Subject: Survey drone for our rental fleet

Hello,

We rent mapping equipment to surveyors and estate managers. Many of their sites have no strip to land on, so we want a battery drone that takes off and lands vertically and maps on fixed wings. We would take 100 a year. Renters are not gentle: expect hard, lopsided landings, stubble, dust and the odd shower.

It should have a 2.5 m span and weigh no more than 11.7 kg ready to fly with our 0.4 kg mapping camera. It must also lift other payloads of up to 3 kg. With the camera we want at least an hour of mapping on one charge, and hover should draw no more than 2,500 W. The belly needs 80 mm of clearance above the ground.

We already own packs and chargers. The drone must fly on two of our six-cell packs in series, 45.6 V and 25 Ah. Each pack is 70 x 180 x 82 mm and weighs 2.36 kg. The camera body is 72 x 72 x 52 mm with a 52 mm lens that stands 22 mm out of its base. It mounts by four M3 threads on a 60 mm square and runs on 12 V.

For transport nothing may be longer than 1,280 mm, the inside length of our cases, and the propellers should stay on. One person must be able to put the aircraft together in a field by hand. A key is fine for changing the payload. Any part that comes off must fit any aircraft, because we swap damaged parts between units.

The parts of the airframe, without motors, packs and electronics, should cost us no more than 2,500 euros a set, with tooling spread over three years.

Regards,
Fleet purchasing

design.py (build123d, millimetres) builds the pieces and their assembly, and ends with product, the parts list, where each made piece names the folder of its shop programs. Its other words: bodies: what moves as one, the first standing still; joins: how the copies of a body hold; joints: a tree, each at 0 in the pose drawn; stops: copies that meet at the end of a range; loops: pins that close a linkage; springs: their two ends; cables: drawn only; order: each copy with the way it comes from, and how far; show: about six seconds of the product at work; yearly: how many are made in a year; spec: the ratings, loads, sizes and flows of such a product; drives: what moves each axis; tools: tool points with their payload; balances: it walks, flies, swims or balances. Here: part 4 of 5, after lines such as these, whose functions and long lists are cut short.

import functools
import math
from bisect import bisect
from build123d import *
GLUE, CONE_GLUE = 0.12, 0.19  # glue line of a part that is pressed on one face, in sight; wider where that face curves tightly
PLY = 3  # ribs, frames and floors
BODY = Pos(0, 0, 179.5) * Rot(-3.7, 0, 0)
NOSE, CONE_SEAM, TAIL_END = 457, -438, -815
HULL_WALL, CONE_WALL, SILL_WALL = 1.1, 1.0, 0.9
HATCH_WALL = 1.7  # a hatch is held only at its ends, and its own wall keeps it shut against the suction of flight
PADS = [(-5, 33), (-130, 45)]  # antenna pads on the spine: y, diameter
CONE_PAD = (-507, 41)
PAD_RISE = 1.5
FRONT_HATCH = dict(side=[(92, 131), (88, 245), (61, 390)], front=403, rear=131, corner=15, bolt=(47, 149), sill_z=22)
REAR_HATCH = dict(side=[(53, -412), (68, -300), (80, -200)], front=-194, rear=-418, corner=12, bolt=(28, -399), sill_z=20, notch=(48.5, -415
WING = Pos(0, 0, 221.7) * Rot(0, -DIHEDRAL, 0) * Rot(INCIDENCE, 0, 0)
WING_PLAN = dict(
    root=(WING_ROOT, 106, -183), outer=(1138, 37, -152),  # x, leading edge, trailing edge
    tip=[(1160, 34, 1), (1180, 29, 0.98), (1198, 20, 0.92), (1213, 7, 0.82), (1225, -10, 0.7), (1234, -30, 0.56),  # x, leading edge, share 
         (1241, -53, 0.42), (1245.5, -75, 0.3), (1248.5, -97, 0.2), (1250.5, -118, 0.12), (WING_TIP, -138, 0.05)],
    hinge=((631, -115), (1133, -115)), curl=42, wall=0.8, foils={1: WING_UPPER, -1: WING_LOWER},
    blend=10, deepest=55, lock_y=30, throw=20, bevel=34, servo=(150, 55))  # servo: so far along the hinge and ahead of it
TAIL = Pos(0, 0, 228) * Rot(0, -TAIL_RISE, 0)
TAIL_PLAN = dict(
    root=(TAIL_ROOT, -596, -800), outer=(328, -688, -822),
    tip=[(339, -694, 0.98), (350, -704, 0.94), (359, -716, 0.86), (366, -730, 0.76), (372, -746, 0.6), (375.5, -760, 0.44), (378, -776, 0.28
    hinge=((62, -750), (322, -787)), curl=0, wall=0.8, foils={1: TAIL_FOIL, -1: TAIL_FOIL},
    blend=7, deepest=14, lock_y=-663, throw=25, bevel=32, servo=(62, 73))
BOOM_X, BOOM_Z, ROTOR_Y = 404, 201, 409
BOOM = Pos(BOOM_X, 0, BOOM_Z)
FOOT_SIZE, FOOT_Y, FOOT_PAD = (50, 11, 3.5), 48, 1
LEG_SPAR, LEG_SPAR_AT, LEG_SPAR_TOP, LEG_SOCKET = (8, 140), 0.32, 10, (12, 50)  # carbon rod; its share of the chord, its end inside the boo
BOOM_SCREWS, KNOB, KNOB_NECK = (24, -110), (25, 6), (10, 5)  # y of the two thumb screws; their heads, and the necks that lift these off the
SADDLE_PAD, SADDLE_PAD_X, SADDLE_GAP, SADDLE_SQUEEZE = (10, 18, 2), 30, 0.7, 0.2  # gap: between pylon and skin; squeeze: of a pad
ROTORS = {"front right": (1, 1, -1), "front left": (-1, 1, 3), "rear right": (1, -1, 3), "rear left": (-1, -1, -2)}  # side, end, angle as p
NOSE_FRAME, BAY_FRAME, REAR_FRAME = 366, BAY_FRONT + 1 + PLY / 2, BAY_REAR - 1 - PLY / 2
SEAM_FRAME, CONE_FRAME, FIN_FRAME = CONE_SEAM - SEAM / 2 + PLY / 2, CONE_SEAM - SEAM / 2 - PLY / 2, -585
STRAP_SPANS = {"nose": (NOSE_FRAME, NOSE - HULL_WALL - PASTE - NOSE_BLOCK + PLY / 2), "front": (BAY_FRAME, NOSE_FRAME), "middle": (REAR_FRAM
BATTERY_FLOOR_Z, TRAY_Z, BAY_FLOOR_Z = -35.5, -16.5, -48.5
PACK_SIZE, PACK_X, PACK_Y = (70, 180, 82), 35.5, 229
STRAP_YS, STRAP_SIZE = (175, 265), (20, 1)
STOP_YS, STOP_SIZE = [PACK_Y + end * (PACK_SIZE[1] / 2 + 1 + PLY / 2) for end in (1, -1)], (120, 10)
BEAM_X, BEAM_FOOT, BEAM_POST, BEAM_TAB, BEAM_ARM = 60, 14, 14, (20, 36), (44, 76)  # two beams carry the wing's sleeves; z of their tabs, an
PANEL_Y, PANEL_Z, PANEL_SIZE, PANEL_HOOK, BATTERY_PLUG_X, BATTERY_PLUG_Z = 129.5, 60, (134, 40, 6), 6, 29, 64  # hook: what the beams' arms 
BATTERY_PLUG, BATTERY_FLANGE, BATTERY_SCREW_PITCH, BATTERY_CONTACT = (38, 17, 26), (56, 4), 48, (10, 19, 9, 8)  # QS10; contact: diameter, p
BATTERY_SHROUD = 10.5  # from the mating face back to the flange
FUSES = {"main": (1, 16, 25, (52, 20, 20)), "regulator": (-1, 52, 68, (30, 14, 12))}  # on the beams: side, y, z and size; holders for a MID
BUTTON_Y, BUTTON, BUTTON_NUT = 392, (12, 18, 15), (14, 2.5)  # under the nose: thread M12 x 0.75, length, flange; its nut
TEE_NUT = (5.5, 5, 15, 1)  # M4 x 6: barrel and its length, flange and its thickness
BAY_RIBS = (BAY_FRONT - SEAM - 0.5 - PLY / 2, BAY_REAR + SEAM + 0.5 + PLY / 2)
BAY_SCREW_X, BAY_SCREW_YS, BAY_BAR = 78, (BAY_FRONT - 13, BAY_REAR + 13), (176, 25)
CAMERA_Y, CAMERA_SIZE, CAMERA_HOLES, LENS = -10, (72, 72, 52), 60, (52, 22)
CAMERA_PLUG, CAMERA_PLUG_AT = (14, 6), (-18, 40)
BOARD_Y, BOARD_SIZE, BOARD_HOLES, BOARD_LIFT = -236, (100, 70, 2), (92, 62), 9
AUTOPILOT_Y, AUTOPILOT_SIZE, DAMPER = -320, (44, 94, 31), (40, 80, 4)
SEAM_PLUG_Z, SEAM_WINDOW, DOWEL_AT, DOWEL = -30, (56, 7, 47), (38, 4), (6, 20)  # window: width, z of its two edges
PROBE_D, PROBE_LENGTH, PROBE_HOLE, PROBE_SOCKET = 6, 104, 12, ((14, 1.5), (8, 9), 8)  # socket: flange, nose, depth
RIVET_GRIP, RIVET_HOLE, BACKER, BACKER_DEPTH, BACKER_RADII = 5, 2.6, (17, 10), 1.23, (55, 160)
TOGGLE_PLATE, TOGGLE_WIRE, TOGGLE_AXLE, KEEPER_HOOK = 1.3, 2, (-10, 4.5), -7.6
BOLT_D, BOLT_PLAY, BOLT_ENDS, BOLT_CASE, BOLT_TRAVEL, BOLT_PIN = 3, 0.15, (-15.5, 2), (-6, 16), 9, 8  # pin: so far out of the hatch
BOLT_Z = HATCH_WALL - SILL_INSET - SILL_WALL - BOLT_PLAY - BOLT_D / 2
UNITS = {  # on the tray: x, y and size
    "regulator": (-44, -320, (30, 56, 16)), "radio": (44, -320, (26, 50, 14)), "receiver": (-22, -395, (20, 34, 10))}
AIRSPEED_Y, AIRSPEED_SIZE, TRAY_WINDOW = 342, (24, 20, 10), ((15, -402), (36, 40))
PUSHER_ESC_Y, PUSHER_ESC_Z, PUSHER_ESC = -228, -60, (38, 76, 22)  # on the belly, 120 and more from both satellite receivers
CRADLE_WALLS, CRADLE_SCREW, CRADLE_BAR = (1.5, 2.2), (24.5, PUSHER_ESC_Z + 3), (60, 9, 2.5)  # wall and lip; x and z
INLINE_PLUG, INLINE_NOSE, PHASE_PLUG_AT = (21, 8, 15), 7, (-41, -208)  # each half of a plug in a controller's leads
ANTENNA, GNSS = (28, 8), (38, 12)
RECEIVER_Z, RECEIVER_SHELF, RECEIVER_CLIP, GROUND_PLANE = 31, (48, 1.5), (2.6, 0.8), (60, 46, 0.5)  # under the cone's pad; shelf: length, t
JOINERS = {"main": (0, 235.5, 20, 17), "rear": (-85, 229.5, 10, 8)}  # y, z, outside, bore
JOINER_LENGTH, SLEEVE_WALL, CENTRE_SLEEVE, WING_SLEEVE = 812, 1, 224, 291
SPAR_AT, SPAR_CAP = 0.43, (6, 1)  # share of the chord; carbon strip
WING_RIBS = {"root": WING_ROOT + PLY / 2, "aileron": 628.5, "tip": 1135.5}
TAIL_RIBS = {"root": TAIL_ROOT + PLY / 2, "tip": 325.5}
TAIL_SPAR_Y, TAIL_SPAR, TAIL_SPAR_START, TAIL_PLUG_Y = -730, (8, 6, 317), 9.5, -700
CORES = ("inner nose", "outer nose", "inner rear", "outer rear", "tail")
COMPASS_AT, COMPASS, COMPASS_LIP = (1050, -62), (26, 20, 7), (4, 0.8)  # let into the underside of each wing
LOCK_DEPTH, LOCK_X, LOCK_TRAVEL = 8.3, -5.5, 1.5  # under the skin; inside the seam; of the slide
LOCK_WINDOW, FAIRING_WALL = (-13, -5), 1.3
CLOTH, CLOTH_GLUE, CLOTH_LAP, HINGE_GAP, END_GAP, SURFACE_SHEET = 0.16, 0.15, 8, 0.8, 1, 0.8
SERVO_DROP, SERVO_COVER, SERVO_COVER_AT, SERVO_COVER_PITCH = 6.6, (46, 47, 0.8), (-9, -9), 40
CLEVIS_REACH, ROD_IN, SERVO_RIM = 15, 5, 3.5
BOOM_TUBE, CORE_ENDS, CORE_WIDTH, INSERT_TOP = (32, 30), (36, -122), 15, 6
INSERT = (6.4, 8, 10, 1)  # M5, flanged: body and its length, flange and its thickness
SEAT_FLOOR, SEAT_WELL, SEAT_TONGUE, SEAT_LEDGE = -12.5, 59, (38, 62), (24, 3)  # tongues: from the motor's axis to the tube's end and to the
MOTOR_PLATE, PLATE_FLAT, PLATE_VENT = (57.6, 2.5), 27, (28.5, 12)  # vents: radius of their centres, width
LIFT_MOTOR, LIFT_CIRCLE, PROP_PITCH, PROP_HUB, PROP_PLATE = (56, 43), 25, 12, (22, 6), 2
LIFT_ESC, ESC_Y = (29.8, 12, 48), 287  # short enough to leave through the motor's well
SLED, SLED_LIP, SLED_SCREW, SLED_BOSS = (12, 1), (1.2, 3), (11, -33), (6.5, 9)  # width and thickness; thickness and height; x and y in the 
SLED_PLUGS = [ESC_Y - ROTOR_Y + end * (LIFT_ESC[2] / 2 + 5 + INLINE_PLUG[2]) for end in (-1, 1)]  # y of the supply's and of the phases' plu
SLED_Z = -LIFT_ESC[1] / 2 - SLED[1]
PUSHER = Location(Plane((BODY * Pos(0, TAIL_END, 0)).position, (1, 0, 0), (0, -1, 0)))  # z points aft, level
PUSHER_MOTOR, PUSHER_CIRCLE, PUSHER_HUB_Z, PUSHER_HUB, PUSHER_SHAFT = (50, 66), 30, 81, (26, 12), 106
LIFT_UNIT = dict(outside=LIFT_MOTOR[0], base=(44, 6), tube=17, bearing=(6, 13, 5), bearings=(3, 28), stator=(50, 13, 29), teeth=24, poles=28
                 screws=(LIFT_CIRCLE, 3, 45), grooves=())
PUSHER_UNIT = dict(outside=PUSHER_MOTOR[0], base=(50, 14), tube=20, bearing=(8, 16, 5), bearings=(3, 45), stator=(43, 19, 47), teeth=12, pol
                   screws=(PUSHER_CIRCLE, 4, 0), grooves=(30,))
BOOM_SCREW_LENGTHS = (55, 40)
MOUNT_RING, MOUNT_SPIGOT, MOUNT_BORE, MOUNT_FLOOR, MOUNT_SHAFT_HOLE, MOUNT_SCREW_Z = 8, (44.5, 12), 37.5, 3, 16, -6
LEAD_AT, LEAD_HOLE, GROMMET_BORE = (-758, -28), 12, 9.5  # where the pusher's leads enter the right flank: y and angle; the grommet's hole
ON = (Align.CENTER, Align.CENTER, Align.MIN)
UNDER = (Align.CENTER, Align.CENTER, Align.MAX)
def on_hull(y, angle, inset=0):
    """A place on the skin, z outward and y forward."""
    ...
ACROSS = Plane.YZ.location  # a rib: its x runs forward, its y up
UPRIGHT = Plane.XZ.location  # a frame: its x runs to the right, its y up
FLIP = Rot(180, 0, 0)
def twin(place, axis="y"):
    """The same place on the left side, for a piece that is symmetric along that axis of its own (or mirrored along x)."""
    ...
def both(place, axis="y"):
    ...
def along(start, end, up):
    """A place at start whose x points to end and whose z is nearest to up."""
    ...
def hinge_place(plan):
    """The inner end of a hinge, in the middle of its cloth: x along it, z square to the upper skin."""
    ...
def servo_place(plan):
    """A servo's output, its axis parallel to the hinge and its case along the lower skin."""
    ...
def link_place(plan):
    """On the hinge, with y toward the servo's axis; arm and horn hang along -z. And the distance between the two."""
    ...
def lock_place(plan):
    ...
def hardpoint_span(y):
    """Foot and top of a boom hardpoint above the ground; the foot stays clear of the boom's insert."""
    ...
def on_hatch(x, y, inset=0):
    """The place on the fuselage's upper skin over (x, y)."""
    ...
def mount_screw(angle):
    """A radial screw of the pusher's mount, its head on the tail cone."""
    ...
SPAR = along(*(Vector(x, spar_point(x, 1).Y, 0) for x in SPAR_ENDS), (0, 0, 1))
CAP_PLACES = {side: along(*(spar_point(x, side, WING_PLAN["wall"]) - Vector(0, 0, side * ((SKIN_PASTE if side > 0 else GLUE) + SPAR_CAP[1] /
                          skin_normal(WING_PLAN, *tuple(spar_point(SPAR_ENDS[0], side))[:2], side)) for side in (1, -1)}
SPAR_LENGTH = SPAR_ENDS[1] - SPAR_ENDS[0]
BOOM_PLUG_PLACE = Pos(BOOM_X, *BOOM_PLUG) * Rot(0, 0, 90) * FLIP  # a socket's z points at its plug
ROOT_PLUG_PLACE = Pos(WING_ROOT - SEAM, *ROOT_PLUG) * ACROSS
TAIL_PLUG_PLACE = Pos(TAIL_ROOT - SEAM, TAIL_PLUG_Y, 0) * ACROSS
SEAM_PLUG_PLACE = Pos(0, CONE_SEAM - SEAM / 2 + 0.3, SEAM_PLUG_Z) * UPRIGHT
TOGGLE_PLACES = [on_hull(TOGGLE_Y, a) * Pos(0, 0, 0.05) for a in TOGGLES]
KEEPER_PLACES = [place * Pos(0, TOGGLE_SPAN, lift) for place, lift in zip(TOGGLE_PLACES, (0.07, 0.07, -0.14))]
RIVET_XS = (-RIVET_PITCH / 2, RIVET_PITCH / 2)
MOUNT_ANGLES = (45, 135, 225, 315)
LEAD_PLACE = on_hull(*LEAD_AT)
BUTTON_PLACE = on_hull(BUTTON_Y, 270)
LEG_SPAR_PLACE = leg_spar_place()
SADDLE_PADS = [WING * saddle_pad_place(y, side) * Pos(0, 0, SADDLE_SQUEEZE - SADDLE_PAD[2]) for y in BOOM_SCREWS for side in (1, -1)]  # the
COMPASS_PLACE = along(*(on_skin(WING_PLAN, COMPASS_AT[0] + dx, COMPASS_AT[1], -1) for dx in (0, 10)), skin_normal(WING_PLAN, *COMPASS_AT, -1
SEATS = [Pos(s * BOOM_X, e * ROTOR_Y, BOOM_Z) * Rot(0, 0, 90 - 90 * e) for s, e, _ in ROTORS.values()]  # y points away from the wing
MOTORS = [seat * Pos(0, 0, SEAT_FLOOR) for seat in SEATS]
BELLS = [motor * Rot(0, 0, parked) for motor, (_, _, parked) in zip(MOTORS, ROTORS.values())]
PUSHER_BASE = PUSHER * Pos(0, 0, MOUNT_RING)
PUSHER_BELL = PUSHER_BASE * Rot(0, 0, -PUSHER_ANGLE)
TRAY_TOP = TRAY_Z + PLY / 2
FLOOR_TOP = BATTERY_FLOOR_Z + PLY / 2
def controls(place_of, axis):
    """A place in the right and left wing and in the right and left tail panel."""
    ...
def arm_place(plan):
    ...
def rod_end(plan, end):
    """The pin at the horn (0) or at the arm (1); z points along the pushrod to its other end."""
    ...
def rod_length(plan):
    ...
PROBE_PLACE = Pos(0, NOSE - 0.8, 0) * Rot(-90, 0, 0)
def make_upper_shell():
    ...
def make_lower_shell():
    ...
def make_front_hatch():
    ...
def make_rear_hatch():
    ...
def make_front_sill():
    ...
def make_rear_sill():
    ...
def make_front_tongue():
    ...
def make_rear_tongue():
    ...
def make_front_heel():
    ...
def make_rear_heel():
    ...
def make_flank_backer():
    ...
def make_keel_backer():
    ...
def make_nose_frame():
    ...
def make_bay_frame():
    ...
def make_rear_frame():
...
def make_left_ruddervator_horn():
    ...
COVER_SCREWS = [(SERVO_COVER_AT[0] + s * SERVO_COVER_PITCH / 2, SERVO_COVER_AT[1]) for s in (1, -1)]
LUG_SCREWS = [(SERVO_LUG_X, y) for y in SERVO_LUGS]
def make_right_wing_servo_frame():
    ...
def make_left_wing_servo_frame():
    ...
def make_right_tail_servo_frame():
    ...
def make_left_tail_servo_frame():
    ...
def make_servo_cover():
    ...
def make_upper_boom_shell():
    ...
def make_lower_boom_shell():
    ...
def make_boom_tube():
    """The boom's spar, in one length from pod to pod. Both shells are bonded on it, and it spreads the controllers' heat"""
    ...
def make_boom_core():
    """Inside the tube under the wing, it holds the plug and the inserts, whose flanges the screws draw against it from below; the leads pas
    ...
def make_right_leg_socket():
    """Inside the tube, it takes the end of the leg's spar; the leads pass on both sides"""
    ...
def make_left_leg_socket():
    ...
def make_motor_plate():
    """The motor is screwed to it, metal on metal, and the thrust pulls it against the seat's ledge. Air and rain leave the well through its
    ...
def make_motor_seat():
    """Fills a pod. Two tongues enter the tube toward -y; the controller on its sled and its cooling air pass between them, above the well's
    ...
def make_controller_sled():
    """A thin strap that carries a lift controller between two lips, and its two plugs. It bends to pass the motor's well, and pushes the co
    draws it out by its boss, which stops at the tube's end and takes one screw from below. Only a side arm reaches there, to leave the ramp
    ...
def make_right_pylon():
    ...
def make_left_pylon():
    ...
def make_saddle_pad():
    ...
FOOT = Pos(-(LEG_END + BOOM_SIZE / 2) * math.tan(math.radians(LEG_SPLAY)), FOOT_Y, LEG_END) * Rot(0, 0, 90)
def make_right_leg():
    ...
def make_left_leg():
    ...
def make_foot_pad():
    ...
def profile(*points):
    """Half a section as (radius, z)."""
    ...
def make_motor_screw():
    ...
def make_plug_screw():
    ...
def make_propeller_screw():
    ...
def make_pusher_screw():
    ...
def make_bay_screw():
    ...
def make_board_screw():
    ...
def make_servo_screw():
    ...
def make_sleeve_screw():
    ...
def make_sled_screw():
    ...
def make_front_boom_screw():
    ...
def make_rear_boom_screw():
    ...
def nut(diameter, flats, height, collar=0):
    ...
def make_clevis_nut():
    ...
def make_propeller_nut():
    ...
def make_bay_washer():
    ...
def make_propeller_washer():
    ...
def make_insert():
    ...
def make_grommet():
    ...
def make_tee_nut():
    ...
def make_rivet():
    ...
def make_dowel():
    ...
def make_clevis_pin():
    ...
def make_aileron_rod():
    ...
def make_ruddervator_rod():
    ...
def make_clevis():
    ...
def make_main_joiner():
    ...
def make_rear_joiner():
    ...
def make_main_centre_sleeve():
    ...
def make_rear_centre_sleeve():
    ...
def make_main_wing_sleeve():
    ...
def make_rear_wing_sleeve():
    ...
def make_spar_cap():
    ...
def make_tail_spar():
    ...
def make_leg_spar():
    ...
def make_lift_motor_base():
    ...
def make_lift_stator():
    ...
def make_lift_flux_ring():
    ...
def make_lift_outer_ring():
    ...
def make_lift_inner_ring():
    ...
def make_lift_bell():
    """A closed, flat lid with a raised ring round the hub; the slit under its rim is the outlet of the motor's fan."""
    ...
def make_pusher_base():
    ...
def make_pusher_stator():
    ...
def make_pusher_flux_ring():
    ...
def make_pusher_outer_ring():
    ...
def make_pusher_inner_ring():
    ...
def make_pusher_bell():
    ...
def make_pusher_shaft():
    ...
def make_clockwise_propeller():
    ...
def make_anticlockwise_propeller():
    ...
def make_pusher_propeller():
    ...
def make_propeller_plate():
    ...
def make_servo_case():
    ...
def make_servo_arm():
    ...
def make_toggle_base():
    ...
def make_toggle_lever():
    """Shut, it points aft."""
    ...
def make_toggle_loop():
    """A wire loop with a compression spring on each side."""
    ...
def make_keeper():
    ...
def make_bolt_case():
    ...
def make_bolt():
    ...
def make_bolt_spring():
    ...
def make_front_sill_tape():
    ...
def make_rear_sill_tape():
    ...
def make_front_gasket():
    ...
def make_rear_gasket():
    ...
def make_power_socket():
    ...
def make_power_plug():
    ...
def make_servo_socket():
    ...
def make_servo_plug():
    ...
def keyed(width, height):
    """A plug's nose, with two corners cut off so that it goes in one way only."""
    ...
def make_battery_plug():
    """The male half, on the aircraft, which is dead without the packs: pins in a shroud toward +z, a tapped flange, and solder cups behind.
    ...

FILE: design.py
def make_battery_socket():
    """The female half, on a pack's leads: its live contacts lie deep in the nose."""
    (width, height, length), (pin, pitch, depth, _) = BATTERY_PLUG, BATTERY_CONTACT
    with BuildPart() as part:
        with BuildSketch():
            RectangleRounded(width, height, 2)
        extrude(amount=length)
        extrude(keyed(width - 3.2, height - 3.2), depth - 0.2, dir=(0, 0, -1))
        with GridLocations(pitch, 0, 2, 1):
            Cylinder(pin / 2, depth, align=UNDER, mode=Mode.SUBTRACT)
    return part.part


def make_camera_plug():
    with BuildPart() as part:
        extrude(keyed(CAMERA_PLUG[0] + 0.04, CAMERA_PLUG[1] + 0.04), 5, dir=(0, 0, -1))  # a friction fit
        Box(CAMERA_PLUG[0] + 2, CAMERA_PLUG[1] + 2, 10, align=ON)
    return part.part


def inline_plug():
    """The half with the pins, in a keyed nose; it lies on z = 0 and points to +y."""
    width, height, length = INLINE_PLUG
    with BuildPart() as part:
        with BuildSketch(Plane.XZ.shift_origin((0, 0, height / 2))):
            RectangleRounded(width, height, 2)
        extrude(amount=length)
        with BuildSketch(Plane.XZ.shift_origin((0, 0, height / 2))):
            add(keyed(width - 2.96, height - 1.96))  # a friction fit
        extrude(amount=-INLINE_NOSE)
    return part.part


def inline_socket():
    width, height, length = INLINE_PLUG
    with BuildPart() as part:
        with BuildSketch(Plane.XZ.shift_origin((0, 0, height / 2))):
            RectangleRounded(width, height, 2)
        extrude(amount=-length)
        with BuildSketch(Plane.XZ.shift_origin((0, 0, height / 2))):
            add(keyed(width - 3, height - 2))
        extrude(amount=-INLINE_NOSE - 0.5, mode=Mode.SUBTRACT)
    return part.part


def make_phase_plug():
    return inline_plug()


def make_phase_socket():
    return inline_socket()


def make_supply_plug():
    return inline_plug()


def make_supply_socket():
    return inline_socket()


def case(size, corner=2):
    with BuildPart() as part:
        Box(*size, align=ON)
        fillet(part.edges().filter_by(Axis.Z), corner)
        chamfer(part.edges().group_by(Axis.Z)[-1], 0.8)
    return part.part


def finned(size):
    with BuildPart() as part:
        add(case(size))
        with Locations((0, 0, size[2])), GridLocations(4, 0, int(size[0] / 4) - 1, 1):
            Box(2.4, size[1], 5, align=UNDER, mode=Mode.SUBTRACT)
    return part.part


def make_battery_pack():
    with BuildPart() as pack:
        Box(*PACK_SIZE, align=ON)
        fillet(pack.edges().filter_by(Axis.Y), 3)
    return pack.part


def make_strap():
    width, height = 2 * PACK_X + PACK_SIZE[0] + 0.1, PACK_SIZE[2] + PLY + 0.1
    with BuildPart() as strap:
        with BuildSketch(Plane.XZ):
            RectangleRounded(width + 2 * STRAP_SIZE[1], height + 2 * STRAP_SIZE[1], 1 + STRAP_SIZE[1])
            RectangleRounded(width, height, 1, mode=Mode.SUBTRACT)
        extrude(amount=STRAP_SIZE[0] / 2, both=True)
    return strap.part


def make_autopilot():
    width, length, height = AUTOPILOT_SIZE
    with BuildPart() as pilot:
        add(case((width, length, 17), 4))
        add(case((38, 38, height), 4))
        with Locations((0, 0, 17)), GridLocations(13, length - 26, 3, 2):
            Box(11, 4.5, 4, align=UNDER, mode=Mode.SUBTRACT)  # sockets
    return pilot.part


def make_main_fuse():
    return case(FUSES["main"][3], 4)


def make_regulator_fuse():
    return case(FUSES["regulator"][3])


def make_regulator():
    return finned(UNITS["regulator"][2])


def make_data_radio():
    return case(UNITS["radio"][2])


def make_receiver():
    return case(UNITS["receiver"][2])


def make_arming_button():
    thread_, length, flange = BUTTON
    with BuildPart() as button:
        revolve(profile((0, -length), (thread_ / 2, -length), (thread_ / 2, 0), (flange / 2, 0), (flange / 2, 0.8), (flange / 2 - 1, 1.8), (4.5, 1.8), (4.5, 1.2), (0, 1.2)), Axis.Z)
    return button.part


def make_button_nut():
    return nut(BUTTON[0], *BUTTON_NUT)


def make_compass():
    """Its lip is stuck under the wing's skin."""
    lip, thick = COMPASS_LIP
    with BuildPart() as compass:
        add(case(COMPASS))
        with BuildSketch():
            RectangleRounded(COMPASS[0] + 2 * lip, COMPASS[1] + 2 * lip, 2 + lip)
        extrude(amount=-thick)
    return compass.part


def make_airspeed_sensor():
    return case(AIRSPEED_SIZE)


def puck(diameter, height):
    with BuildPart() as part:
        Cylinder(diameter / 2, height, align=ON)
        chamfer(part.edges().filter_by(GeomType.CIRCLE), 1)
    return part.part


def make_radio_antenna():
    return puck(*ANTENNA)


def make_satellite_receiver():
    return puck(*GNSS)


def make_lift_controller():
    diameter, thick, length = LIFT_ESC
    with BuildPart() as stick:
        Cylinder(diameter / 2, length)
        Box(diameter, thick, length, mode=Mode.INTERSECT)
    return stick.part


def make_pusher_controller():
    return finned(PUSHER_ESC)


PROBE_INSIDE = 24


def make_probe():
    r = PROBE_D / 2
    with BuildPart() as probe:
        revolve(profile((0.7, -PROBE_INSIDE), (1.5, -PROBE_INSIDE), (1.5, -15), (r, -14), (r, PROBE_LENGTH - 7), (r - 0.6, PROBE_LENGTH - 2.5), (1.2, PROBE_LENGTH),
                        (0.7, PROBE_LENGTH)), Axis.Z)
    return probe.part


CAMERA_SOCKET = Pos(CAMERA_PLUG_AT[0], -CAMERA_SIZE[1] / 2, CAMERA_PLUG_AT[1]) * UPRIGHT


def make_camera():
    with BuildPart() as camera:
        add(case(CAMERA_SIZE, 3))
        Cylinder(LENS[0] / 2, LENS[1], align=UNDER)
        with Locations((0, 0, -LENS[1])):
            Cylinder(LENS[0] / 2 - 4, 2, align=ON, mode=Mode.SUBTRACT)
        with GridLocations(CAMERA_HOLES, CAMERA_HOLES, 2, 2):
            Cylinder(1.5, 7, align=ON, mode=Mode.SUBTRACT)
        with BuildSketch(CAMERA_SOCKET):
            add(keyed(*CAMERA_PLUG))
        extrude(amount=-6, mode=Mode.SUBTRACT)
    return camera.part


# ---------------------------------------------------------------- where the copies stand; of a pair, the right one comes first

LEFT_WING, LEFT_TAIL, LEFT_BOOM = (twin(frame, "x") for frame in (WING, TAIL, BOOM))
BOOMS = (BOOM, LEFT_BOOM)
PANELS = [(WING, WING_PLAN), (LEFT_WING, WING_PLAN), (TAIL, TAIL_PLAN), (LEFT_TAIL, TAIL_PLAN)]
HINGES, ARMS = controls(hinge_place, "z"), controls(arm_place, "y")
HANDED_HINGES, HANDED_SERVOS, LINKS = controls(hinge_place, "x"), controls(servo_place, "x"), controls(lambda plan: link_place(plan)[0], "x")
HORN_PINS, ARM_PINS = (controls(lambda plan: rod_end(plan, end), "y") for end in (0, 1))
CLEVISES = [place for pair in zip(HORN_PINS, ARM_PINS) for place in pair]
LOCKS = controls(lock_place, "x")
SLIDES = controls(lambda plan: lock_place(plan) * Pos(LOCK_X, 0, 0) * ACROSS, "x")
LOCK_PINS = controls(lambda plan: lock_place(plan) * ACROSS, "y")
LOCK_SPRINGS = controls(lambda plan: lock_place(plan) * Pos(LOCK_X, LOCK_WINDOW[0], 0) * Rot(-90, 0, 0), "y")
POWER_PLUGS = [*both(WING * ROOT_PLUG_PLACE), *both(BOOM_PLUG_PLACE), BODY * SEAM_PLUG_PLACE]
TAIL_PLUGS = both(TAIL * TAIL_PLUG_PLACE)
BATTERY_PLUGS = [BODY * Pos(s * BATTERY_PLUG_X, PANEL_Y - PANEL_SIZE[2] / 2 + BATTERY_SHROUD, BATTERY_PLUG_Z) * Rot(-90, 0, 0) for s in (1, -1)]
PLUG_SCREWS = [place * Pos(s * BATTERY_SCREW_PITCH / 2, 0, PANEL_SIZE[2] - BATTERY_SHROUD) for place in BATTERY_PLUGS for s in (1, -1)]
ON_BEAM = {name: BODY * along((s * (BEAM_X - PLY / 2), y, z), (s * (BEAM_X - PLY / 2), y + 1, z), (-s, 0, 0)) for name, (s, y, z, _) in FUSES.items()}
COMPASSES = both(WING * COMPASS_PLACE * Pos(0, 0, -0.08), "x")
LEG_SPARS = both(BOOM * LEG_SPAR_PLACE)
BOLTS = [BODY * p for hatch in (FRONT_HATCH, REAR_HATCH) for p in both(on_hatch(*hatch["bolt"], HATCH_WALL), "x")]
BAY_SCREWS = [BODY * Pos(s * BAY_SCREW_X, y, 0) for y in BAY_SCREW_YS for s in (1, -1)]
BOARD = BODY * Pos(0, BOARD_Y, TRAY_TOP + BOARD_LIFT)
CAMERA = BODY * Pos(0, CAMERA_Y, BAY_FLOOR_Z + PLY / 2)
AUTOPILOT = BODY * Pos(0, AUTOPILOT_Y, TRAY_TOP + DAMPER[2])
ON_TRAY = {name: BODY * Pos(x, y, TRAY_TOP) for name, (x, y, _) in UNITS.items()}
UNDER_PADS = [BODY * on_hull(y, 90) * Pos(0, 0, PAD_RISE - HULL_WALL - GLUE) * FLIP for y, _ in PADS]
CONE_RECEIVER = BODY * Pos(0, CONE_PAD[0], RECEIVER_Z)
CRADLE_MOUTH = BODY * Pos(0, PUSHER_ESC_Y + PUSHER_ESC[1] / 2, CRADLE_SCREW[1]) * Rot(-90, 0, 0)
SUPPLY_PLUGS, PHASE_PLUGS = ([seat * Pos(0, y, SLED_Z + SLED[1]) * Rot(0, 0, 180) for seat in SEATS] for y in SLED_PLUGS)  # the sockets are on the live side
PHASE_PLUGS.append(BODY * Pos(*PHASE_PLUG_AT, PUSHER_ESC_Z))
NUT_PADS = [place * Pos(0, 0, PLY) * turn for place, turn in zip(BAY_SCREWS, (Rot(), Rot(0, 180, 0), FLIP, Rot(0, 0, 180)))]
PROPELLERS = [bell * Pos(0, 0, LIFT_MOTOR[1] + PROP_HUB[1] / 2) for bell in BELLS]
HANDS = [-side * end for side, end, _ in ROTORS.values()]  # 1: anticlockwise from above; diagonal rotors turn alike
PUSHER_NUT = PUSHER_BELL * Pos(0, 0, PUSHER_HUB_Z + PUSHER_HUB[1])
HARDPOINTS = [[Pos(s * BOOM_X, y, hardpoint_span(y)[1]) for s in (1, -1)] for y in BOOM_SCREWS]
RIVETS = [BODY * place * Pos(x, 0, TOGGLE_PLATE) for place in TOGGLE_PLACES + KEEPER_PLACES for x in RIVET_XS]


def across(name, x):
    return Pos(x, *JOINERS[name][:2]) * ACROSS


def wing_pair(place, axis="z"):
    return both(WING * place, axis)


def rib_pair(frame, x):
    return both(frame * Pos(x, 0, 0) * ACROSS, "z")


def sheet_place(hinge, hand):
    return hinge * Pos(0, 0, hand * (CLOTH / 2 + 0.01 + SURFACE_SHEET / 2))


def round_of(place, diameter, turn, z):
    return [place * Rot(0, 0, turn + 90 * k) * Pos(diameter / 2, 0, z) * FLIP for k in range(4)]


def corners(place, width, length, z):
    return [place * Pos(s * width / 2, e * length / 2, z) for s in (1, -1) for e in (1, -1)]


if __name__ == "__main__":
    rail, bar, cap, cover, clevis, pin = make_seam_rail(), make_bay_bar(), make_spar_cap(), make_servo_cover(), make_clevis(), make_clevis_pin()
    rivet, small_screw, motor_screw = make_rivet(), make_servo_screw(), make_motor_screw()
    lift_stator, propeller_screw, upper_boom, lower_boom, seat = make_lift_stator(), make_propeller_screw(), make_upper_boom_shell(), make_lower_boom_shell(), make_motor_seat()
    assembly = Compound(children=[
        BODY * make_lower_shell(),  # Lower shell-1
        BODY * make_upper_shell(),  # Upper shell-1
        BODY * make_front_sill_tape(),  # Front sill tape-1
        BODY * make_rear_sill_tape(),  # Rear sill tape-1
        BODY * make_front_sill(),  # Front sill-1
        BODY * make_rear_sill(),  # Rear sill-1
        BODY * make_front_gasket(),  # Front gasket-1
        BODY * make_rear_gasket(),  # Rear gasket-1
        BODY * make_front_hatch(),  # Front hatch-1
        BODY * make_rear_hatch(),  # Rear hatch-1
        BODY * make_front_tongue(),  # Front tongue-1
        BODY * make_rear_tongue(),  # Rear tongue-1
        BODY * make_front_heel(),  # Front heel-1
        BODY * make_rear_heel(),  # Rear heel-1
        *[place * make_bolt_case() for place in BOLTS],  # Hatch bolt case
        *[place * make_bolt() for place in BOLTS],  # Hatch bolt
        *[place * Pos(0, BOLT_ENDS[1], BOLT_Z) * Rot(-90, 0, 0) * make_bolt_spring() for place in BOLTS],  # Hatch bolt spring
        BODY * Pos(0, NOSE_FRAME, 0) * UPRIGHT * make_nose_frame(),  # Nose frame-1
        BODY * Pos(0, BAY_FRAME, 0) * UPRIGHT * make_bay_frame(),  # Bay frame-1
        BODY * Pos(0, REAR_FRAME, 0) * UPRIGHT * make_rear_frame(),  # Rear frame-1
        BODY * Pos(0, SEAM_FRAME, 0) * UPRIGHT * make_seam_frame(),  # Seam frame-1
        BODY * Pos(0, 0, BATTERY_FLOOR_Z) * make_battery_floor(),  # Battery floor-1
        BODY * Pos(0, 0, TRAY_Z) * make_avionics_tray(),  # Avionics tray-1
        *[place * rail for place in both(BODY, "z")],  # Seam rail
        BODY * make_right_nose_strap(),  # Right nose strap-1
        BODY * make_left_nose_strap(),  # Left nose strap-1
        BODY * make_right_front_strap(),  # Right front strap-1
        BODY * make_left_front_strap(),  # Left front strap-1
        BODY * make_right_middle_strap(),  # Right middle strap-1
        BODY * make_left_middle_strap(),  # Left middle strap-1
        BODY * make_right_rear_strap(),  # Right rear strap-1
        BODY * make_left_rear_strap(),  # Left rear strap-1
        BODY * make_lower_paste(),  # Lower paste-1
        BODY * make_upper_paste(),  # Upper paste-1
        *[place * make_nut_pad() for place in NUT_PADS],  # Nut pad
        *[place * Pos(0, 0, 1.5 * PLY) * make_tee_nut() for place in BAY_SCREWS],  # Tee nut
        *[BODY * Pos(s * BEAM_X, 0, 0) * ACROSS * make_wing_beam() for s in (1, -1)],  # Wing beam
        BODY * Pos(0, PANEL_Y, PANEL_Z) * UPRIGHT * make_plug_panel(),  # Plug panel-1
        BODY * make_nose_block(),  # Nose block-1
        BODY * PROBE_PLACE * make_probe_socket(),  # Probe socket-1
        BODY * PROBE_PLACE * make_probe(),  # Airspeed probe-1
        BODY * Pos(0, AIRSPEED_Y, FLOOR_TOP) * make_airspeed_sensor(),  # Airspeed sensor-1
        *[BODY * Pos(s * PACK_X, PACK_Y, FLOOR_TOP) * make_battery_pack() for s in (1, -1)],  # Battery pack
        *[BODY * Pos(0, y, FLOOR_TOP + (PACK_SIZE[2] - PLY) / 2) * make_strap() for y in STRAP_YS],  # Battery strap
        *[BODY * Pos(0, y, FLOOR_TOP) * UPRIGHT * make_battery_stop() for y in STOP_YS],  # Battery stop
        ON_BEAM["main"] * make_main_fuse(),  # Main fuse-1
        ON_BEAM["regulator"] * make_regulator_fuse(),  # Regulator fuse-1
        *[place * make_battery_socket() for place in BATTERY_PLUGS],  # Battery socket
        *[place * make_battery_plug() for place in BATTERY_PLUGS],  # Battery plug
        *[place * make_plug_screw() for place in PLUG_SCREWS],  # Plug screw
        BOARD * Pos(0, 0, -BOARD_LIFT) * make_board_carrier(),  # Board carrier-1
        BOARD * make_power_board(),  # Power board-1
        *[place * make_board_screw() for place in corners(BOARD, *BOARD_HOLES, BOARD_SIZE[2])],  # Board screw
        AUTOPILOT * Pos(0, 0, -DAMPER[2] / 2) * make_autopilot_damper(),  # Autopilot damper-1
        AUTOPILOT * make_autopilot(),  # Autopilot-1
        ON_TRAY["regulator"] * make_regulator(),  # Regulator-1
        ON_TRAY["radio"] * make_data_radio(),  # Data radio-1
        ON_TRAY["receiver"] * make_receiver(),  # Control receiver-1
        BODY * make_controller_cradle(),  # Controller cradle-1
        BODY * Pos(0, PUSHER_ESC_Y, PUSHER_ESC_Z) * make_pusher_controller(),  # Pusher controller-1
        CRADLE_MOUTH * Pos(0, 0, CRADLE_BAR[2] / 2) * make_cradle_bar(),  # Cradle bar-1
        *[CRADLE_MOUTH * Pos(s * CRADLE_SCREW[0], 0, CRADLE_BAR[2]) * make_board_screw() for s in (1, -1)],  # Cradle screw
        BODY * BUTTON_PLACE * make_arming_button(),  # Arming button-1
        BODY * BUTTON_PLACE * Pos(0, 0, -HULL_WALL - 0.25) * FLIP * make_button_nut(),  # Button nut-1
        UNDER_PADS[0] * make_radio_antenna(),  # Radio antenna-1
        *[place * make_satellite_receiver() for place in (UNDER_PADS[1], CONE_RECEIVER)],  # Satellite receiver
        *[place * make_power_socket() for place in POWER_PLUGS],  # Power socket
        *[place * make_power_plug() for place in POWER_PLUGS],  # Power plug
        across("main", 0) * make_main_centre_sleeve(),  # Main centre sleeve-1
        across("rear", 0) * make_rear_centre_sleeve(),  # Rear centre sleeve-1
        across("main", 0) * make_main_joiner(),  # Main joiner-1
        across("rear", 0) * make_rear_joiner(),  # Rear joiner-1
        WING * make_right_wing_fairing(),  # Right wing fairing-1
        LEFT_WING * make_left_wing_fairing(),  # Left wing fairing-1
        *[place * make_sleeve_screw() for place in both(SLEEVE_SCREW)],  # Sleeve screw

        BODY * make_bay_shell(),  # Bay shell-1
        BODY * make_bay_paste(),  # Bay paste-1
        BODY * Pos(0, BAY_RIBS[0], 0) * UPRIGHT * make_front_bay_rib(),  # Front bay rib-1
        BODY * Pos(0, BAY_RIBS[1], 0) * UPRIGHT * make_rear_bay_rib(),  # Rear bay rib-1
        *[BODY * Pos(0, y, -PLY) * Rot(0, 0, turn) * bar for y, turn in zip(BAY_SCREW_YS, (0, 180))],  # Bay bar
        BODY * Pos(0, 0, BAY_FLOOR_Z) * make_bay_floor(),  # Bay floor-1
        *[place * Pos(0, 0, -1.5 * PLY) * FLIP * make_bay_washer() for place in BAY_SCREWS],  # Bay washer
        *[place * Pos(0, 0, -1.5 * PLY - 0.8) * FLIP * make_bay_screw() for place in BAY_SCREWS],  # Bay screw
        CAMERA * make_camera(),  # Camera-1
        *[place * FLIP * motor_screw for place in corners(CAMERA, CAMERA_HOLES, CAMERA_HOLES, -PLY)],  # Camera screw
        CAMERA * CAMERA_SOCKET * make_camera_plug(),  # Camera plug-1

        BODY * make_right_cone_half(),  # Right cone half-1
        BODY * make_left_cone_half(),  # Left cone half-1
        BODY * Pos(0, CONE_FRAME, 0) * UPRIGHT * make_cone_frame(),  # Cone frame-1
        BODY * Pos(0, FIN_FRAME, 0) * UPRIGHT * make_fin_frame(),  # Fin frame-1
        BODY * make_cone_tray(),  # Cone tray-1
        BODY * make_tail_socket(),  # Tail socket-1
        BODY * make_fin_spine(),  # Fin spine-1
        BODY * make_fin_skid(),  # Fin skid-1
        BODY * make_top_strap(),  # Top strap-1
        BODY * make_keel_strap(),  # Keel strap-1
        BODY * make_receiver_cradle(),  # Receiver cradle-1
        CONE_RECEIVER * Pos(0, 0, -RECEIVER_SHELF[1] - GROUND_PLANE[2] / 2) * make_ground_plane(),  # Ground plane-1
        BODY * make_right_cone_paste(),  # Right cone paste-1
        BODY * make_left_cone_paste(),  # Left cone paste-1
        *[BODY * Pos(s * DOWEL_AT[0], CONE_SEAM + 12, DOWEL_AT[1]) * UPRIGHT * make_dowel() for s in (1, -1)],  # Dowel
        *[BODY * place * make_toggle_base() for place in TOGGLE_PLACES],  # Toggle base
        *[BODY * place * make_toggle_lever() for place in TOGGLE_PLACES],  # Toggle lever
        *[BODY * place * make_toggle_loop() for place in TOGGLE_PLACES],  # Toggle loop
        *[BODY * place * make_keeper() for place in KEEPER_PLACES],  # Keeper
        *[BODY * place * make_flank_backer() for place in TOGGLE_PLACES[:2] + KEEPER_PLACES[:2]],  # Flank backer
        *[BODY * place * make_keel_backer() for place in (TOGGLE_PLACES[2], KEEPER_PLACES[2])],  # Keel backer
        *[place * rivet for place in RIVETS],  # Rivet
        TAIL * make_right_tail_fairing(),  # Right tail fairing-1
        LEFT_TAIL * make_left_tail_fairing(),  # Left tail fairing-1
        *[place * make_servo_socket() for place in TAIL_PLUGS],  # Servo socket
        *[place * make_servo_plug() for place in TAIL_PLUGS],  # Servo plug
        BODY * LEAD_PLACE * make_grommet(),  # Grommet-1
        BODY * make_mount_liner(),  # Mount liner-1
        PUSHER * make_pusher_mount(),  # Pusher mount-1
        *[mount_screw(angle) * motor_screw for angle in MOUNT_ANGLES],  # Mount screw
        *[place * make_pusher_screw() for place in round_of(PUSHER_BASE, PUSHER_CIRCLE, 0, -MOUNT_FLOOR)],  # Pusher screw
        PUSHER_BASE * make_pusher_base(),  # Pusher base-1
        PUSHER_BASE * make_pusher_stator(),  # Pusher stator-1
        *[PUSHER_BASE * Pos(0, 0, z) * make_pusher_outer_ring() for z in PUSHER_UNIT["bearings"]],  # Pusher bearing outer ring
        *[PUSHER_BELL * Pos(0, 0, z) * make_pusher_inner_ring() for z in PUSHER_UNIT["bearings"]],  # Pusher bearing inner ring
        PUSHER_BELL * make_pusher_flux_ring(),  # Pusher flux ring-1
        PUSHER_BELL * make_pusher_bell(),  # Pusher bell-1
        PUSHER_BELL * make_pusher_shaft(),  # Pusher shaft-1
        PUSHER_NUT * Pos(0, 0, -PUSHER_HUB[1] / 2) * FLIP * make_pusher_propeller(),  # Pusher propeller-1
        PUSHER_NUT * make_propeller_washer(),  # Propeller washer-1
        PUSHER_NUT * Pos(0, 0, 1.6) * make_propeller_nut(),  # Propeller nut-1

        WING * make_right_upper_wing_skin(),  # Right upper wing skin-1
        WING * make_right_lower_wing_skin(),  # Right lower wing skin-1
        LEFT_WING * make_left_upper_wing_skin(),  # Left upper wing skin-1
        LEFT_WING * make_left_lower_wing_skin(),  # Left lower wing skin-1
        *[place * make_root_rib() for place in rib_pair(WING, WING_RIBS["root"])],  # Root rib
        *[place * make_aileron_rib() for place in rib_pair(WING, WING_RIBS["aileron"])],  # Aileron rib
        *[place * make_tip_rib() for place in rib_pair(WING, WING_RIBS["tip"])],  # Tip rib
        WING * make_right_boom_rib(),  # Right boom rib-1
        LEFT_WING * make_left_boom_rib(),  # Left boom rib-1
        *[place * make_spar_web() for place in wing_pair(SPAR * UPRIGHT)],  # Spar web
        *[place * cap for place in wing_pair(CAP_PLACES[1])],  # Upper spar cap
        *[place * cap for place in wing_pair(CAP_PLACES[-1])],  # Lower spar cap
        *[place * make_wing_shroud() for place in wing_pair(shroud_place(WING_PLAN) * UPRIGHT)],  # Wing shroud
        *[across("main", s * (JOINER_LENGTH - WING_SLEEVE + 0.8) / 2) * make_main_wing_sleeve() for s in (1, -1)],  # Main wing sleeve
        *[across("rear", s * (JOINER_LENGTH - WING_SLEEVE + 0.8) / 2) * make_rear_wing_sleeve() for s in (1, -1)],  # Rear wing sleeve
        *[place * make_front_hardpoint() for place in HARDPOINTS[0]],  # Front hardpoint
        *[place * make_rear_hardpoint() for place in HARDPOINTS[1]],  # Rear hardpoint
        WING * make_right_inner_nose_core(),  # Right inner nose core-1
        LEFT_WING * make_left_inner_nose_core(),  # Left inner nose core-1
        WING * make_right_outer_nose_core(),  # Right outer nose core-1
        LEFT_WING * make_left_outer_nose_core(),  # Left outer nose core-1
        WING * make_right_inner_rear_core(),  # Right inner rear core-1
        LEFT_WING * make_left_inner_rear_core(),  # Left inner rear core-1
        WING * make_right_outer_rear_core(),  # Right outer rear core-1
        LEFT_WING * make_left_outer_rear_core(),  # Left outer rear core-1

        WING * make_right_wing_bead(),  # Right wing bead-1
        LEFT_WING * make_left_wing_bead(),  # Left wing bead-1
        WING * make_right_wing_paste(),  # Right wing paste-1
        LEFT_WING * make_left_wing_paste(),  # Left wing paste-1
        *[place * make_compass() for place in COMPASSES],  # Compass

        TAIL * make_right_upper_tail_skin(),  # Right upper tail skin-1
        TAIL * make_right_lower_tail_skin(),  # Right lower tail skin-1
        LEFT_TAIL * make_left_upper_tail_skin(),  # Left upper tail skin-1
        LEFT_TAIL * make_left_lower_tail_skin(),  # Left lower tail skin-1
        *[place * make_tail_root_rib() for place in rib_pair(TAIL, TAIL_RIBS["root"])],  # Tail root rib
        *[place * make_tail_tip_rib() for place in rib_pair(TAIL, TAIL_RIBS["tip"])],  # Tail tip rib
        *[place * make_tail_spar() for place in both(TAIL * Pos(TAIL_SPAR_START, TAIL_SPAR_Y, 0) * ACROSS)],  # Tail spar
        *[place * make_tail_shroud() for place in both(TAIL * shroud_place(TAIL_PLAN) * UPRIGHT, "z")],  # Tail shroud
        TAIL * make_right_tail_core(),  # Right tail core-1
        LEFT_TAIL * make_left_tail_core(),  # Left tail core-1
        TAIL * make_right_tail_bead(),  # Right tail bead-1
        LEFT_TAIL * make_left_tail_bead(),  # Left tail bead-1
        TAIL * make_right_tail_paste(),  # Right tail paste-1
        LEFT_TAIL * make_left_tail_paste(),  # Left tail paste-1

        *[place * make_lock_pin() for place in LOCK_PINS],  # Lock pin
        *[place * make_right_lock_slide() for place in SLIDES[::2]],  # Right lock slide
        *[place * make_left_lock_slide() for place in SLIDES[1::2]],  # Left lock slide
        *[place * make_lock_spring() for place in LOCK_SPRINGS],  # Lock spring

        HANDED_HINGES[0] * make_right_aileron_tray(),  # Right aileron tray-1
        HANDED_HINGES[1] * make_left_aileron_tray(),  # Left aileron tray-1
        HANDED_HINGES[2] * make_right_ruddervator_tray(),  # Right ruddervator tray-1
        HANDED_HINGES[3] * make_left_ruddervator_tray(),  # Left ruddervator tray-1
        *[sheet_place(hinge, s) * make_aileron_sheet() for hinge, s in zip(HINGES[:2], (1, -1))],  # Aileron sheet
        *[sheet_place(hinge, s) * make_ruddervator_sheet() for hinge, s in zip(HINGES[2:], (1, -1))],  # Ruddervator sheet
        *[hinge * make_aileron_hinge() for hinge in HINGES[:2]],  # Aileron hinge
        *[hinge * make_ruddervator_hinge() for hinge in HINGES[2:]],  # Ruddervator hinge
        LINKS[0] * make_right_aileron_horn(),  # Right aileron horn-1
        LINKS[1] * make_left_aileron_horn(),  # Left aileron horn-1
        LINKS[2] * make_right_ruddervator_horn(),  # Right ruddervator horn-1
        LINKS[3] * make_left_ruddervator_horn(),  # Left ruddervator horn-1
        HANDED_SERVOS[0] * make_right_wing_servo_frame(),  # Right wing servo frame-1
        HANDED_SERVOS[1] * make_left_wing_servo_frame(),  # Left wing servo frame-1
        HANDED_SERVOS[2] * make_right_tail_servo_frame(),  # Right tail servo frame-1
        HANDED_SERVOS[3] * make_left_tail_servo_frame(),  # Left tail servo frame-1
        *[place * make_servo_case() for place in controls(servo_place, "z")],  # Servo case
        *[place * make_servo_arm() for place in ARMS],  # Servo arm
        *[place * small_screw for k in range(4) for place in (controls(lambda plan: servo_place(plan) * Pos(x, y, -1) * FLIP, "y")[k] for x, y in LUG_SCREWS)],  # Servo screw
        *[place * cover for place in controls(lambda plan: servo_place(plan) * Pos(0, 0, SERVO_COVER[2] / 2 - SERVO_DROP), "z")],  # Servo cover
        *[place * small_screw for k in range(4) for place in (controls(lambda plan: servo_place(plan) * Pos(x, y, -SERVO_DROP) * FLIP, "y")[k] for x, y in COVER_SCREWS)],  # Cover screw
        *[place * clevis for place in CLEVISES],  # Clevis
        *[place * Pos(0, 0, CLEVIS_REACH) * make_clevis_nut() for place in CLEVISES],  # Clevis nut
        *[place * Pos(-3, 0, 0) * Rot(0, 90, 0) * pin for place in CLEVISES],  # Clevis pin
        *[place * Pos(0, 0, CLEVIS_REACH - ROD_IN) * FLIP * make_aileron_rod() for place in HORN_PINS[:2]],  # Aileron pushrod
        *[place * Pos(0, 0, CLEVIS_REACH - ROD_IN) * FLIP * make_ruddervator_rod() for place in HORN_PINS[2:]],  # Ruddervator pushrod

        *[boom * upper_boom for boom in BOOMS],  # Upper boom shell
        *[boom * Rot(0, 180, 0) * lower_boom for boom in BOOMS],  # Lower boom shell
        *[boom * make_boom_core() for boom in BOOMS],  # Boom core
        *[boom * make_boom_tube() for boom in BOOMS],  # Boom tube
        *[boom * Pos(0, y, INSERT_TOP) * make_insert() for boom in BOOMS for y in BOOM_SCREWS],  # Insert
        *[place * make_front_boom_screw() for place in HARDPOINTS[0]],  # Front boom screw
        *[place * make_rear_boom_screw() for place in HARDPOINTS[1]],  # Rear boom screw
        BOOM * make_right_pylon(),  # Right pylon-1
        LEFT_BOOM * make_left_pylon(),  # Left pylon-1
        *[both(place * Pos(0, 0, SADDLE_PAD[2] / 2))[k] * make_saddle_pad() for k in (0, 1) for place in SADDLE_PADS],  # Saddle pad
        BOOM * make_right_leg(),  # Right leg-1
        LEFT_BOOM * make_left_leg(),  # Left leg-1
        BOOM * make_right_leg_socket(),  # Right leg socket-1
        LEFT_BOOM * make_left_leg_socket(),  # Left leg socket-1
        *[place * make_leg_spar() for place in LEG_SPARS],  # Leg spar
        *[place * make_foot_pad() for place in both(BOOM * FOOT * Pos(0, 0, -FOOT_SIZE[2] - FOOT_PAD / 2))],  # Foot pad
        *[place * seat for place in SEATS],  # Motor seat
        *[place * Pos(0, 0, -MOTOR_PLATE[1] / 2) * make_motor_plate() for place in MOTORS],  # Motor plate
        *[place * Pos(0, ESC_Y - ROTOR_Y, 0) * UPRIGHT * make_lift_controller() for place in SEATS],  # Lift controller
        *[place * make_controller_sled() for place in SEATS],  # Controller sled
        *[place * Pos(*SLED_SCREW, SEAT_FLOOR - MOTOR_PLATE[1]) * FLIP * make_sled_screw() for place in SEATS],  # Sled screw
        *[place * make_supply_plug() for place in SUPPLY_PLUGS],  # Supply plug
        *[place * make_supply_socket() for place in SUPPLY_PLUGS],  # Supply socket
        *[place * make_phase_plug() for place in PHASE_PLUGS],  # Phase plug
        *[place * make_phase_socket() for place in PHASE_PLUGS],  # Phase socket
        *[place * make_lift_motor_base() for place in MOTORS],  # Lift motor base
        *[place * lift_stator for place in MOTORS],  # Lift stator
        *[place * Pos(0, 0, z) * make_lift_outer_ring() for place in MOTORS for z in LIFT_UNIT["bearings"]],  # Lift bearing outer ring
        *[place * Pos(0, 0, z) * make_lift_inner_ring() for place in BELLS for z in LIFT_UNIT["bearings"]],  # Lift bearing inner ring
        *[place * make_lift_flux_ring() for place in BELLS],  # Lift flux ring
        *[place * make_lift_bell() for place in BELLS],  # Lift bell
        *[place * motor_screw for at in SEATS for place in round_of(at, LIFT_CIRCLE, 45, SEAT_FLOOR - MOTOR_PLATE[1])],  # Motor screw
        *[place * make_clockwise_propeller() for place, hand in zip(PROPELLERS, HANDS) if hand < 0],  # Clockwise propeller
        *[place * make_anticlockwise_propeller() for place, hand in zip(PROPELLERS, HANDS) if hand > 0],  # Anticlockwise propeller
        *[place * Pos(0, 0, PROP_HUB[1] / 2) * make_propeller_plate() for place in PROPELLERS],  # Propeller plate
        *[place * Pos(0, s * PROP_PITCH / 2, PROP_HUB[1] / 2 + PROP_PLATE) * propeller_screw for place in PROPELLERS for s in (1, -1)],  # Propeller screw
    ])


# ---------------------------------------------------------------- the product: pieces

def xyz(vector):
    return [round(value, 4) for value in vector]


def point(place, x=0, y=0, z=0):
    return xyz((place * Pos(x, y, z)).position)


def way(place, x=0, y=0, z=0):
    return xyz((place * Pos(x, y, z)).position - place.position)


def handed(*names):
    return [f"{side} {name}" for name in names for side in ("Right", "Left")]


def copies(name, *numbers):
    return [f"{name}-{n}" for n in numbers]


def nth(name, k, each):
    """The k-th set, from 0, of a piece that comes in sets."""
    return copies(name, *range(each * k + 1, each * k + each + 1))


def of_side(name, k):
    """The right (0) or left (1) copy; a name in small letters is a mirrored piece."""
    return f"{name}-{k + 1}" if name[0].isupper() else f"{('Right', 'Left')[k]} {name}-1"


def made(material, finish, *names, **more):
    return {name: {"folder": name.lower().replace(" ", "_"), "material": material, "finish": finish, **more} for name in names}


def bought(what, finish, material, grams=None, **more):
    return {"bought": what, "finish": finish, "material": material, **({"grams": grams} if grams else {}), **more}


def thread(male, diameter, start, end):
    return {"male": male, "d": diameter, "pitch": {2: 0.4, 3: 0.5, 4: 0.7, 5: 0.8, 8: 1.25, 12: 0.75}[diameter], "from": xyz(start), "to": xyz(end)}


def foot_threads(unit):
    circle, diameter, turn = unit["screws"]
    return [thread(False, diameter, p.position, p.position + Vector(0, 0, min(unit["base"][1], 9))) for p in round_of(Location(), circle, turn, 0)]


def carbon(what, volume):
    return bought(what, "black plastic", "carbon fibre", round(volume * 1.55e-3, 1))


def carbon_tube(outside, bore, length):
    return carbon(f"carbon tube {outside:g} x {bore:g} x {length:g}", math.pi / 4 * (outside ** 2 - bore ** 2) * length)


WHITE, ALLOY, STEEL = "white paint", "aluminium 6061-T6", "stainless steel 304"
LIFT_NAME, PUSHER_NAME = "brushless outrunner motor 260 rpm/V, 12S, 55 A", "brushless outrunner motor 230 rpm/V, 12S, 70 A, long shaft, shaft sensor"
SERVO_NAME, TOGGLE_NAME, BOLT_NAME = "thin-wing digital servo 7.4 V, 0.9 N m, steel gears", "spring toggle latch 60 mm", "sprung hatch bolt 3 mm"
CORE_NAMES, STRAP_NAMES = [f"{name} core" for name in CORES[:-1]], [f"{name} strap" for name in STRAP_SPANS]
PASTE_GRAMS = {"Upper paste": 11, "Lower paste": 12, "Bay paste": 2,
               **{name: grams for what, grams in (("wing bead", 17), ("tail bead", 4), ("wing paste", 28), ("tail paste", 6), ("cone paste", 5)) for name in handed(what)}}
MOUNT_HOLES = [Rot(0, 0, a) * Pos(0, 0, MOUNT_SCREW_Z) for a in MOUNT_ANGLES]

pieces = {
    **made("ABS", WHITE, "Upper shell", "Lower shell", "Front hatch", "Rear hatch", "Bay shell", "Upper boom shell", "Lower boom shell", "Aileron sheet", "Ruddervator sheet",
           "Servo cover", *handed("cone half", "upper wing skin", "lower wing skin", "upper tail skin", "lower tail skin", "aileron tray", "ruddervator tray")),
    **made("ABS", "white plastic", "Front sill", "Rear sill", *handed(*STRAP_NAMES)),
    **made("plywood", "plywood", "Nose frame", "Bay frame", "Rear frame", "Seam frame", "Cone frame", "Fin frame", "Battery floor", "Battery stop", "Avionics tray", "Cone tray",
           "Seam rail", "Front bay rib", "Rear bay rib", "Bay bar", "Bay floor", "Root rib", "Aileron rib", "Tip rib", "Spar web", "Wing shroud", "Tail shroud",
           "Tail root rib", "Tail tip rib", "Wing beam", "Plug panel", "Nut pad"),
    **made("foam", "light grey foam", *handed(*CORE_NAMES, "tail core")),
    **made("PA12", WHITE, *handed("wing fairing", "tail fairing", "pylon", "leg")),
    **made("PA12", "white plastic", "Nose block", "Front tongue", "Rear tongue", "Front heel", "Rear heel", "Flank backer", "Keel backer", "Mount liner",
           "Board carrier", "Tail socket", "Fin spine", "Fin skid", "Top strap", "Keel strap", "Boom core", "Motor seat", "Controller cradle", "Receiver cradle",
           *handed("boom rib", "leg socket", "aileron horn", "ruddervator horn", "wing servo frame", "tail servo frame")),
    **made("PA12", "white plastic", "Controller sled", flexible=True),
    **made(ALLOY, ALLOY, "Probe socket", "Front hardpoint", "Rear hardpoint", "Boom tube", "Motor plate", "Cradle bar", "Ground plane"),
    **made(ALLOY, ALLOY, "Pusher mount", threads=[thread(False, 3, point(p, MOUNT_SPIGOT[0] / 2), point(p, MOUNT_BORE / 2)) for p in MOUNT_HOLES]),
    **made("stainless steel 303", STEEL, "Lock pin"),
    **made(STEEL, STEEL, *handed("lock slide"), "Lock spring"),
    **made("fabric", "yellow fabric", "Aileron hinge", "Ruddervator hinge"),
    **made("foam", "dark grey foam", "Autopilot damper"),
    **made("rubber EPDM", "black rubber", "Foot pad", "Saddle pad"),
    **made("FR4", "green plastic", "Power board"),

    "Mount screw": {"bought": "ISO7380 M3x8"},
    "Motor screw": {"bought": "ISO7380 M3x8"},
    "Camera screw": {"bought": "ISO7380 M3x8"},
    "Plug screw": {"bought": "ISO7380 M3x10"},
    "Propeller screw": {"bought": "ISO7380 M3x14"},
    "Pusher screw": {"bought": "ISO4762 M4x10"},
    "Bay screw": {"bought": "ISO4762 M4x12"},
    "Bay washer": {"bought": "ISO7089 M4"},
    "Servo screw": {"bought": "TAPPING 2.2x6.5"},
    "Cover screw": {"bought": "TAPPING 2.2x6.5"},
    "Board screw": {"bought": "TAPPING 2.9x9.5"},
    "Cradle screw": {"bought": "TAPPING 2.9x9.5"},
    "Sled screw": {"bought": "TAPPING 2.9x16"},
    "Sleeve screw": {"bought": "TAPPING 2.9x6.5"},
    "Clevis nut": {"bought": "ISO4032 M2"},
    "Propeller nut": {"bought": "ISO7040 M8"},
    "Propeller washer": {"bought": "ISO7089 M8"},
    "Rivet": {"bought": f"RIVET 2.5x{RIVET_GRIP}"},
    "Dowel": {"bought": "ISO2338 6x20"},
    "Clevis pin": {"bought": "ISO2338 1.5x6"},
    "Aileron pushrod": {"bought": f"ROD M2x{rod_length(WING_PLAN)}"},
    "Ruddervator pushrod": {"bought": f"ROD M2x{rod_length(TAIL_PLAN)}"},
    "Clevis": bought("steel clevis M2", STEEL, STEEL, 1.2, threads=[thread(False, 2, (0, 0, CLEVIS_REACH), (0, 0, 7))]),
    "Insert": bought("flanged heat-set insert M5 x 9", "brass", "brass C360", 1.4, threads=[thread(False, 5, (0, 0, 0), (0, 0, -INSERT[1] - INSERT[3]))]),
    "Tee nut": bought("tee nut M4 x 6", "zinc steel", "steel DC01", 1.8, threads=[thread(False, 4, (0, 0, TEE_NUT[3]), (0, 0, -TEE_NUT[1]))]),
    **{name: bought(f"knurled aluminium knob {KNOB[0]} mm on a stainless stud M5x{length} with nylon locking patch", ALLOY, STEEL, grams, threads=[thread(True, 5, (0, 0, 0), (0, 0, -length))])
       for name, length, grams in zip(("Front boom screw", "Rear boom screw"), BOOM_SCREW_LENGTHS, (17, 15))},
    "Toggle base": bought(TOGGLE_NAME, STEEL, STEEL, 3),
    "Toggle lever": bought(TOGGLE_NAME, STEEL, STEEL, 8),
    "Toggle loop": bought(TOGGLE_NAME, STEEL, STEEL, 5),
    "Keeper": bought("keeper for a 60 mm toggle latch", STEEL, STEEL, 3),
    "Hatch bolt case": bought(BOLT_NAME, "black plastic", "PA6", 1),
    "Hatch bolt": bought(BOLT_NAME, STEEL, STEEL, 1.3),
    "Hatch bolt spring": bought(BOLT_NAME, STEEL, STEEL, 0.1),
    "Front gasket": bought("soft foam sealing tape 3 x 3, 900 long", "dark grey foam", "foam", 1),
    "Rear gasket": bought("soft foam sealing tape 3 x 3, 700 long", "dark grey foam", "foam", 1),
    "Front sill tape": bought("double-sided acrylic foam tape, 2.5 thick, 950 long", "light grey foam", "foam", 14),
    "Rear sill tape": bought("double-sided acrylic foam tape, 2.5 thick, 750 long", "light grey foam", "foam", 11),
    "Grommet": bought(f"snap-in rubber grommet, bore {GROMMET_BORE}, for a hole of {LEAD_HOLE}", "black rubber", "rubber EPDM", 0.4),
    "Battery strap": bought("hook-and-loop battery strap 20 x 500", "black fabric", "fabric", 9),

    **{f"{name.title()} joiner": carbon_tube(d, bore, JOINER_LENGTH) for name, (_, _, d, bore) in JOINERS.items()},
    **{f"{name.title()} {place} sleeve": carbon_tube(d + 2 * SLEEVE_WALL, d + 0.1, length)
       for name, (_, _, d, _) in JOINERS.items() for place, length in (("centre", CENTRE_SLEEVE), ("wing", WING_SLEEVE))},
    **{f"{side} spar cap": carbon(f"pultruded carbon strip 6 x 1 x {SPAR_LENGTH:.0f}", math.prod(SPAR_CAP) * SPAR_LENGTH) for side in ("Upper", "Lower")},
    "Tail spar": carbon_tube(*TAIL_SPAR),
    "Leg spar": carbon(f"pultruded carbon rod {LEG_SPAR[0]} x {LEG_SPAR[1]}", math.pi / 4 * LEG_SPAR[0] ** 2 * LEG_SPAR[1]),
    **{name: bought("epoxy resin filled with glass bubbles", "white plastic", "resin", grams) for name, grams in PASTE_GRAMS.items()},

    "Lift motor base": bought(LIFT_NAME, "black paint", ALLOY, 28, threads=foot_threads(LIFT_UNIT)),
    "Lift stator": bought(LIFT_NAME, "copper", "electrical steel M270-35A", 136),
    "Lift flux ring": bought(LIFT_NAME, "black paint", "mild steel S235", 60),
    "Lift bell": bought(LIFT_NAME, ALLOY, ALLOY, 25, threads=[thread(False, 3, (0, y, LIFT_MOTOR[1]), (0, y, LIFT_MOTOR[1] - 7.5)) for y in (PROP_PITCH / 2, -PROP_PITCH / 2)]),
    "Lift bearing outer ring": bought(LIFT_NAME, STEEL, "bearing steel 100Cr6", 2),
    "Lift bearing inner ring": bought(LIFT_NAME, STEEL, "bearing steel 100Cr6", 1),
    "Pusher base": bought(PUSHER_NAME, "black paint", ALLOY, 60, threads=foot_threads(PUSHER_UNIT)),
    "Pusher stator": bought(PUSHER_NAME, "copper", "electrical steel M270-35A", 180),
    "Pusher flux ring": bought(PUSHER_NAME, "black paint", "mild steel S235", 98),
    "Pusher bell": bought(PUSHER_NAME, "black paint", ALLOY, 21),
    "Pusher shaft": bought(PUSHER_NAME, STEEL, "hardened shaft steel", 43, threads=[thread(True, 8, (0, 0, PUSHER_SHAFT), (0, 0, PUSHER_HUB_Z + 8))]),
    "Pusher bearing outer ring": bought(PUSHER_NAME, STEEL, "bearing steel 100Cr6", 2.8),
    "Pusher bearing inner ring": bought(PUSHER_NAME, STEEL, "bearing steel 100Cr6", 1.2),
    "Clockwise propeller": bought("carbon propeller 17 x 5.8 in, clockwise", "black plastic", "carbon fibre", 31),
    "Anticlockwise propeller": bought("carbon propeller 17 x 5.8 in, anticlockwise", "black plastic", "carbon fibre", 31),
    "Pusher propeller": bought("carbon propeller 17 x 12 in", "black plastic", "carbon fibre", 52),
    "Propeller plate": bought("propeller clamp plate, 2 x M3 at 12", ALLOY, ALLOY, 1.5),
    "Servo case": bought(SERVO_NAME, "red paint", ALLOY, 25),
    "Servo arm": bought(SERVO_NAME, ALLOY, ALLOY, 2),

    "Lift controller": bought("brushless speed controller 60 A, 12S, opto input, aluminium case for 30 mm tubes", "black paint", ALLOY, 58),
    "Pusher controller": bought("brushless speed controller 115 A, 14S, opto input, with current limit and parking by shaft sensor", "black paint", ALLOY, 125),
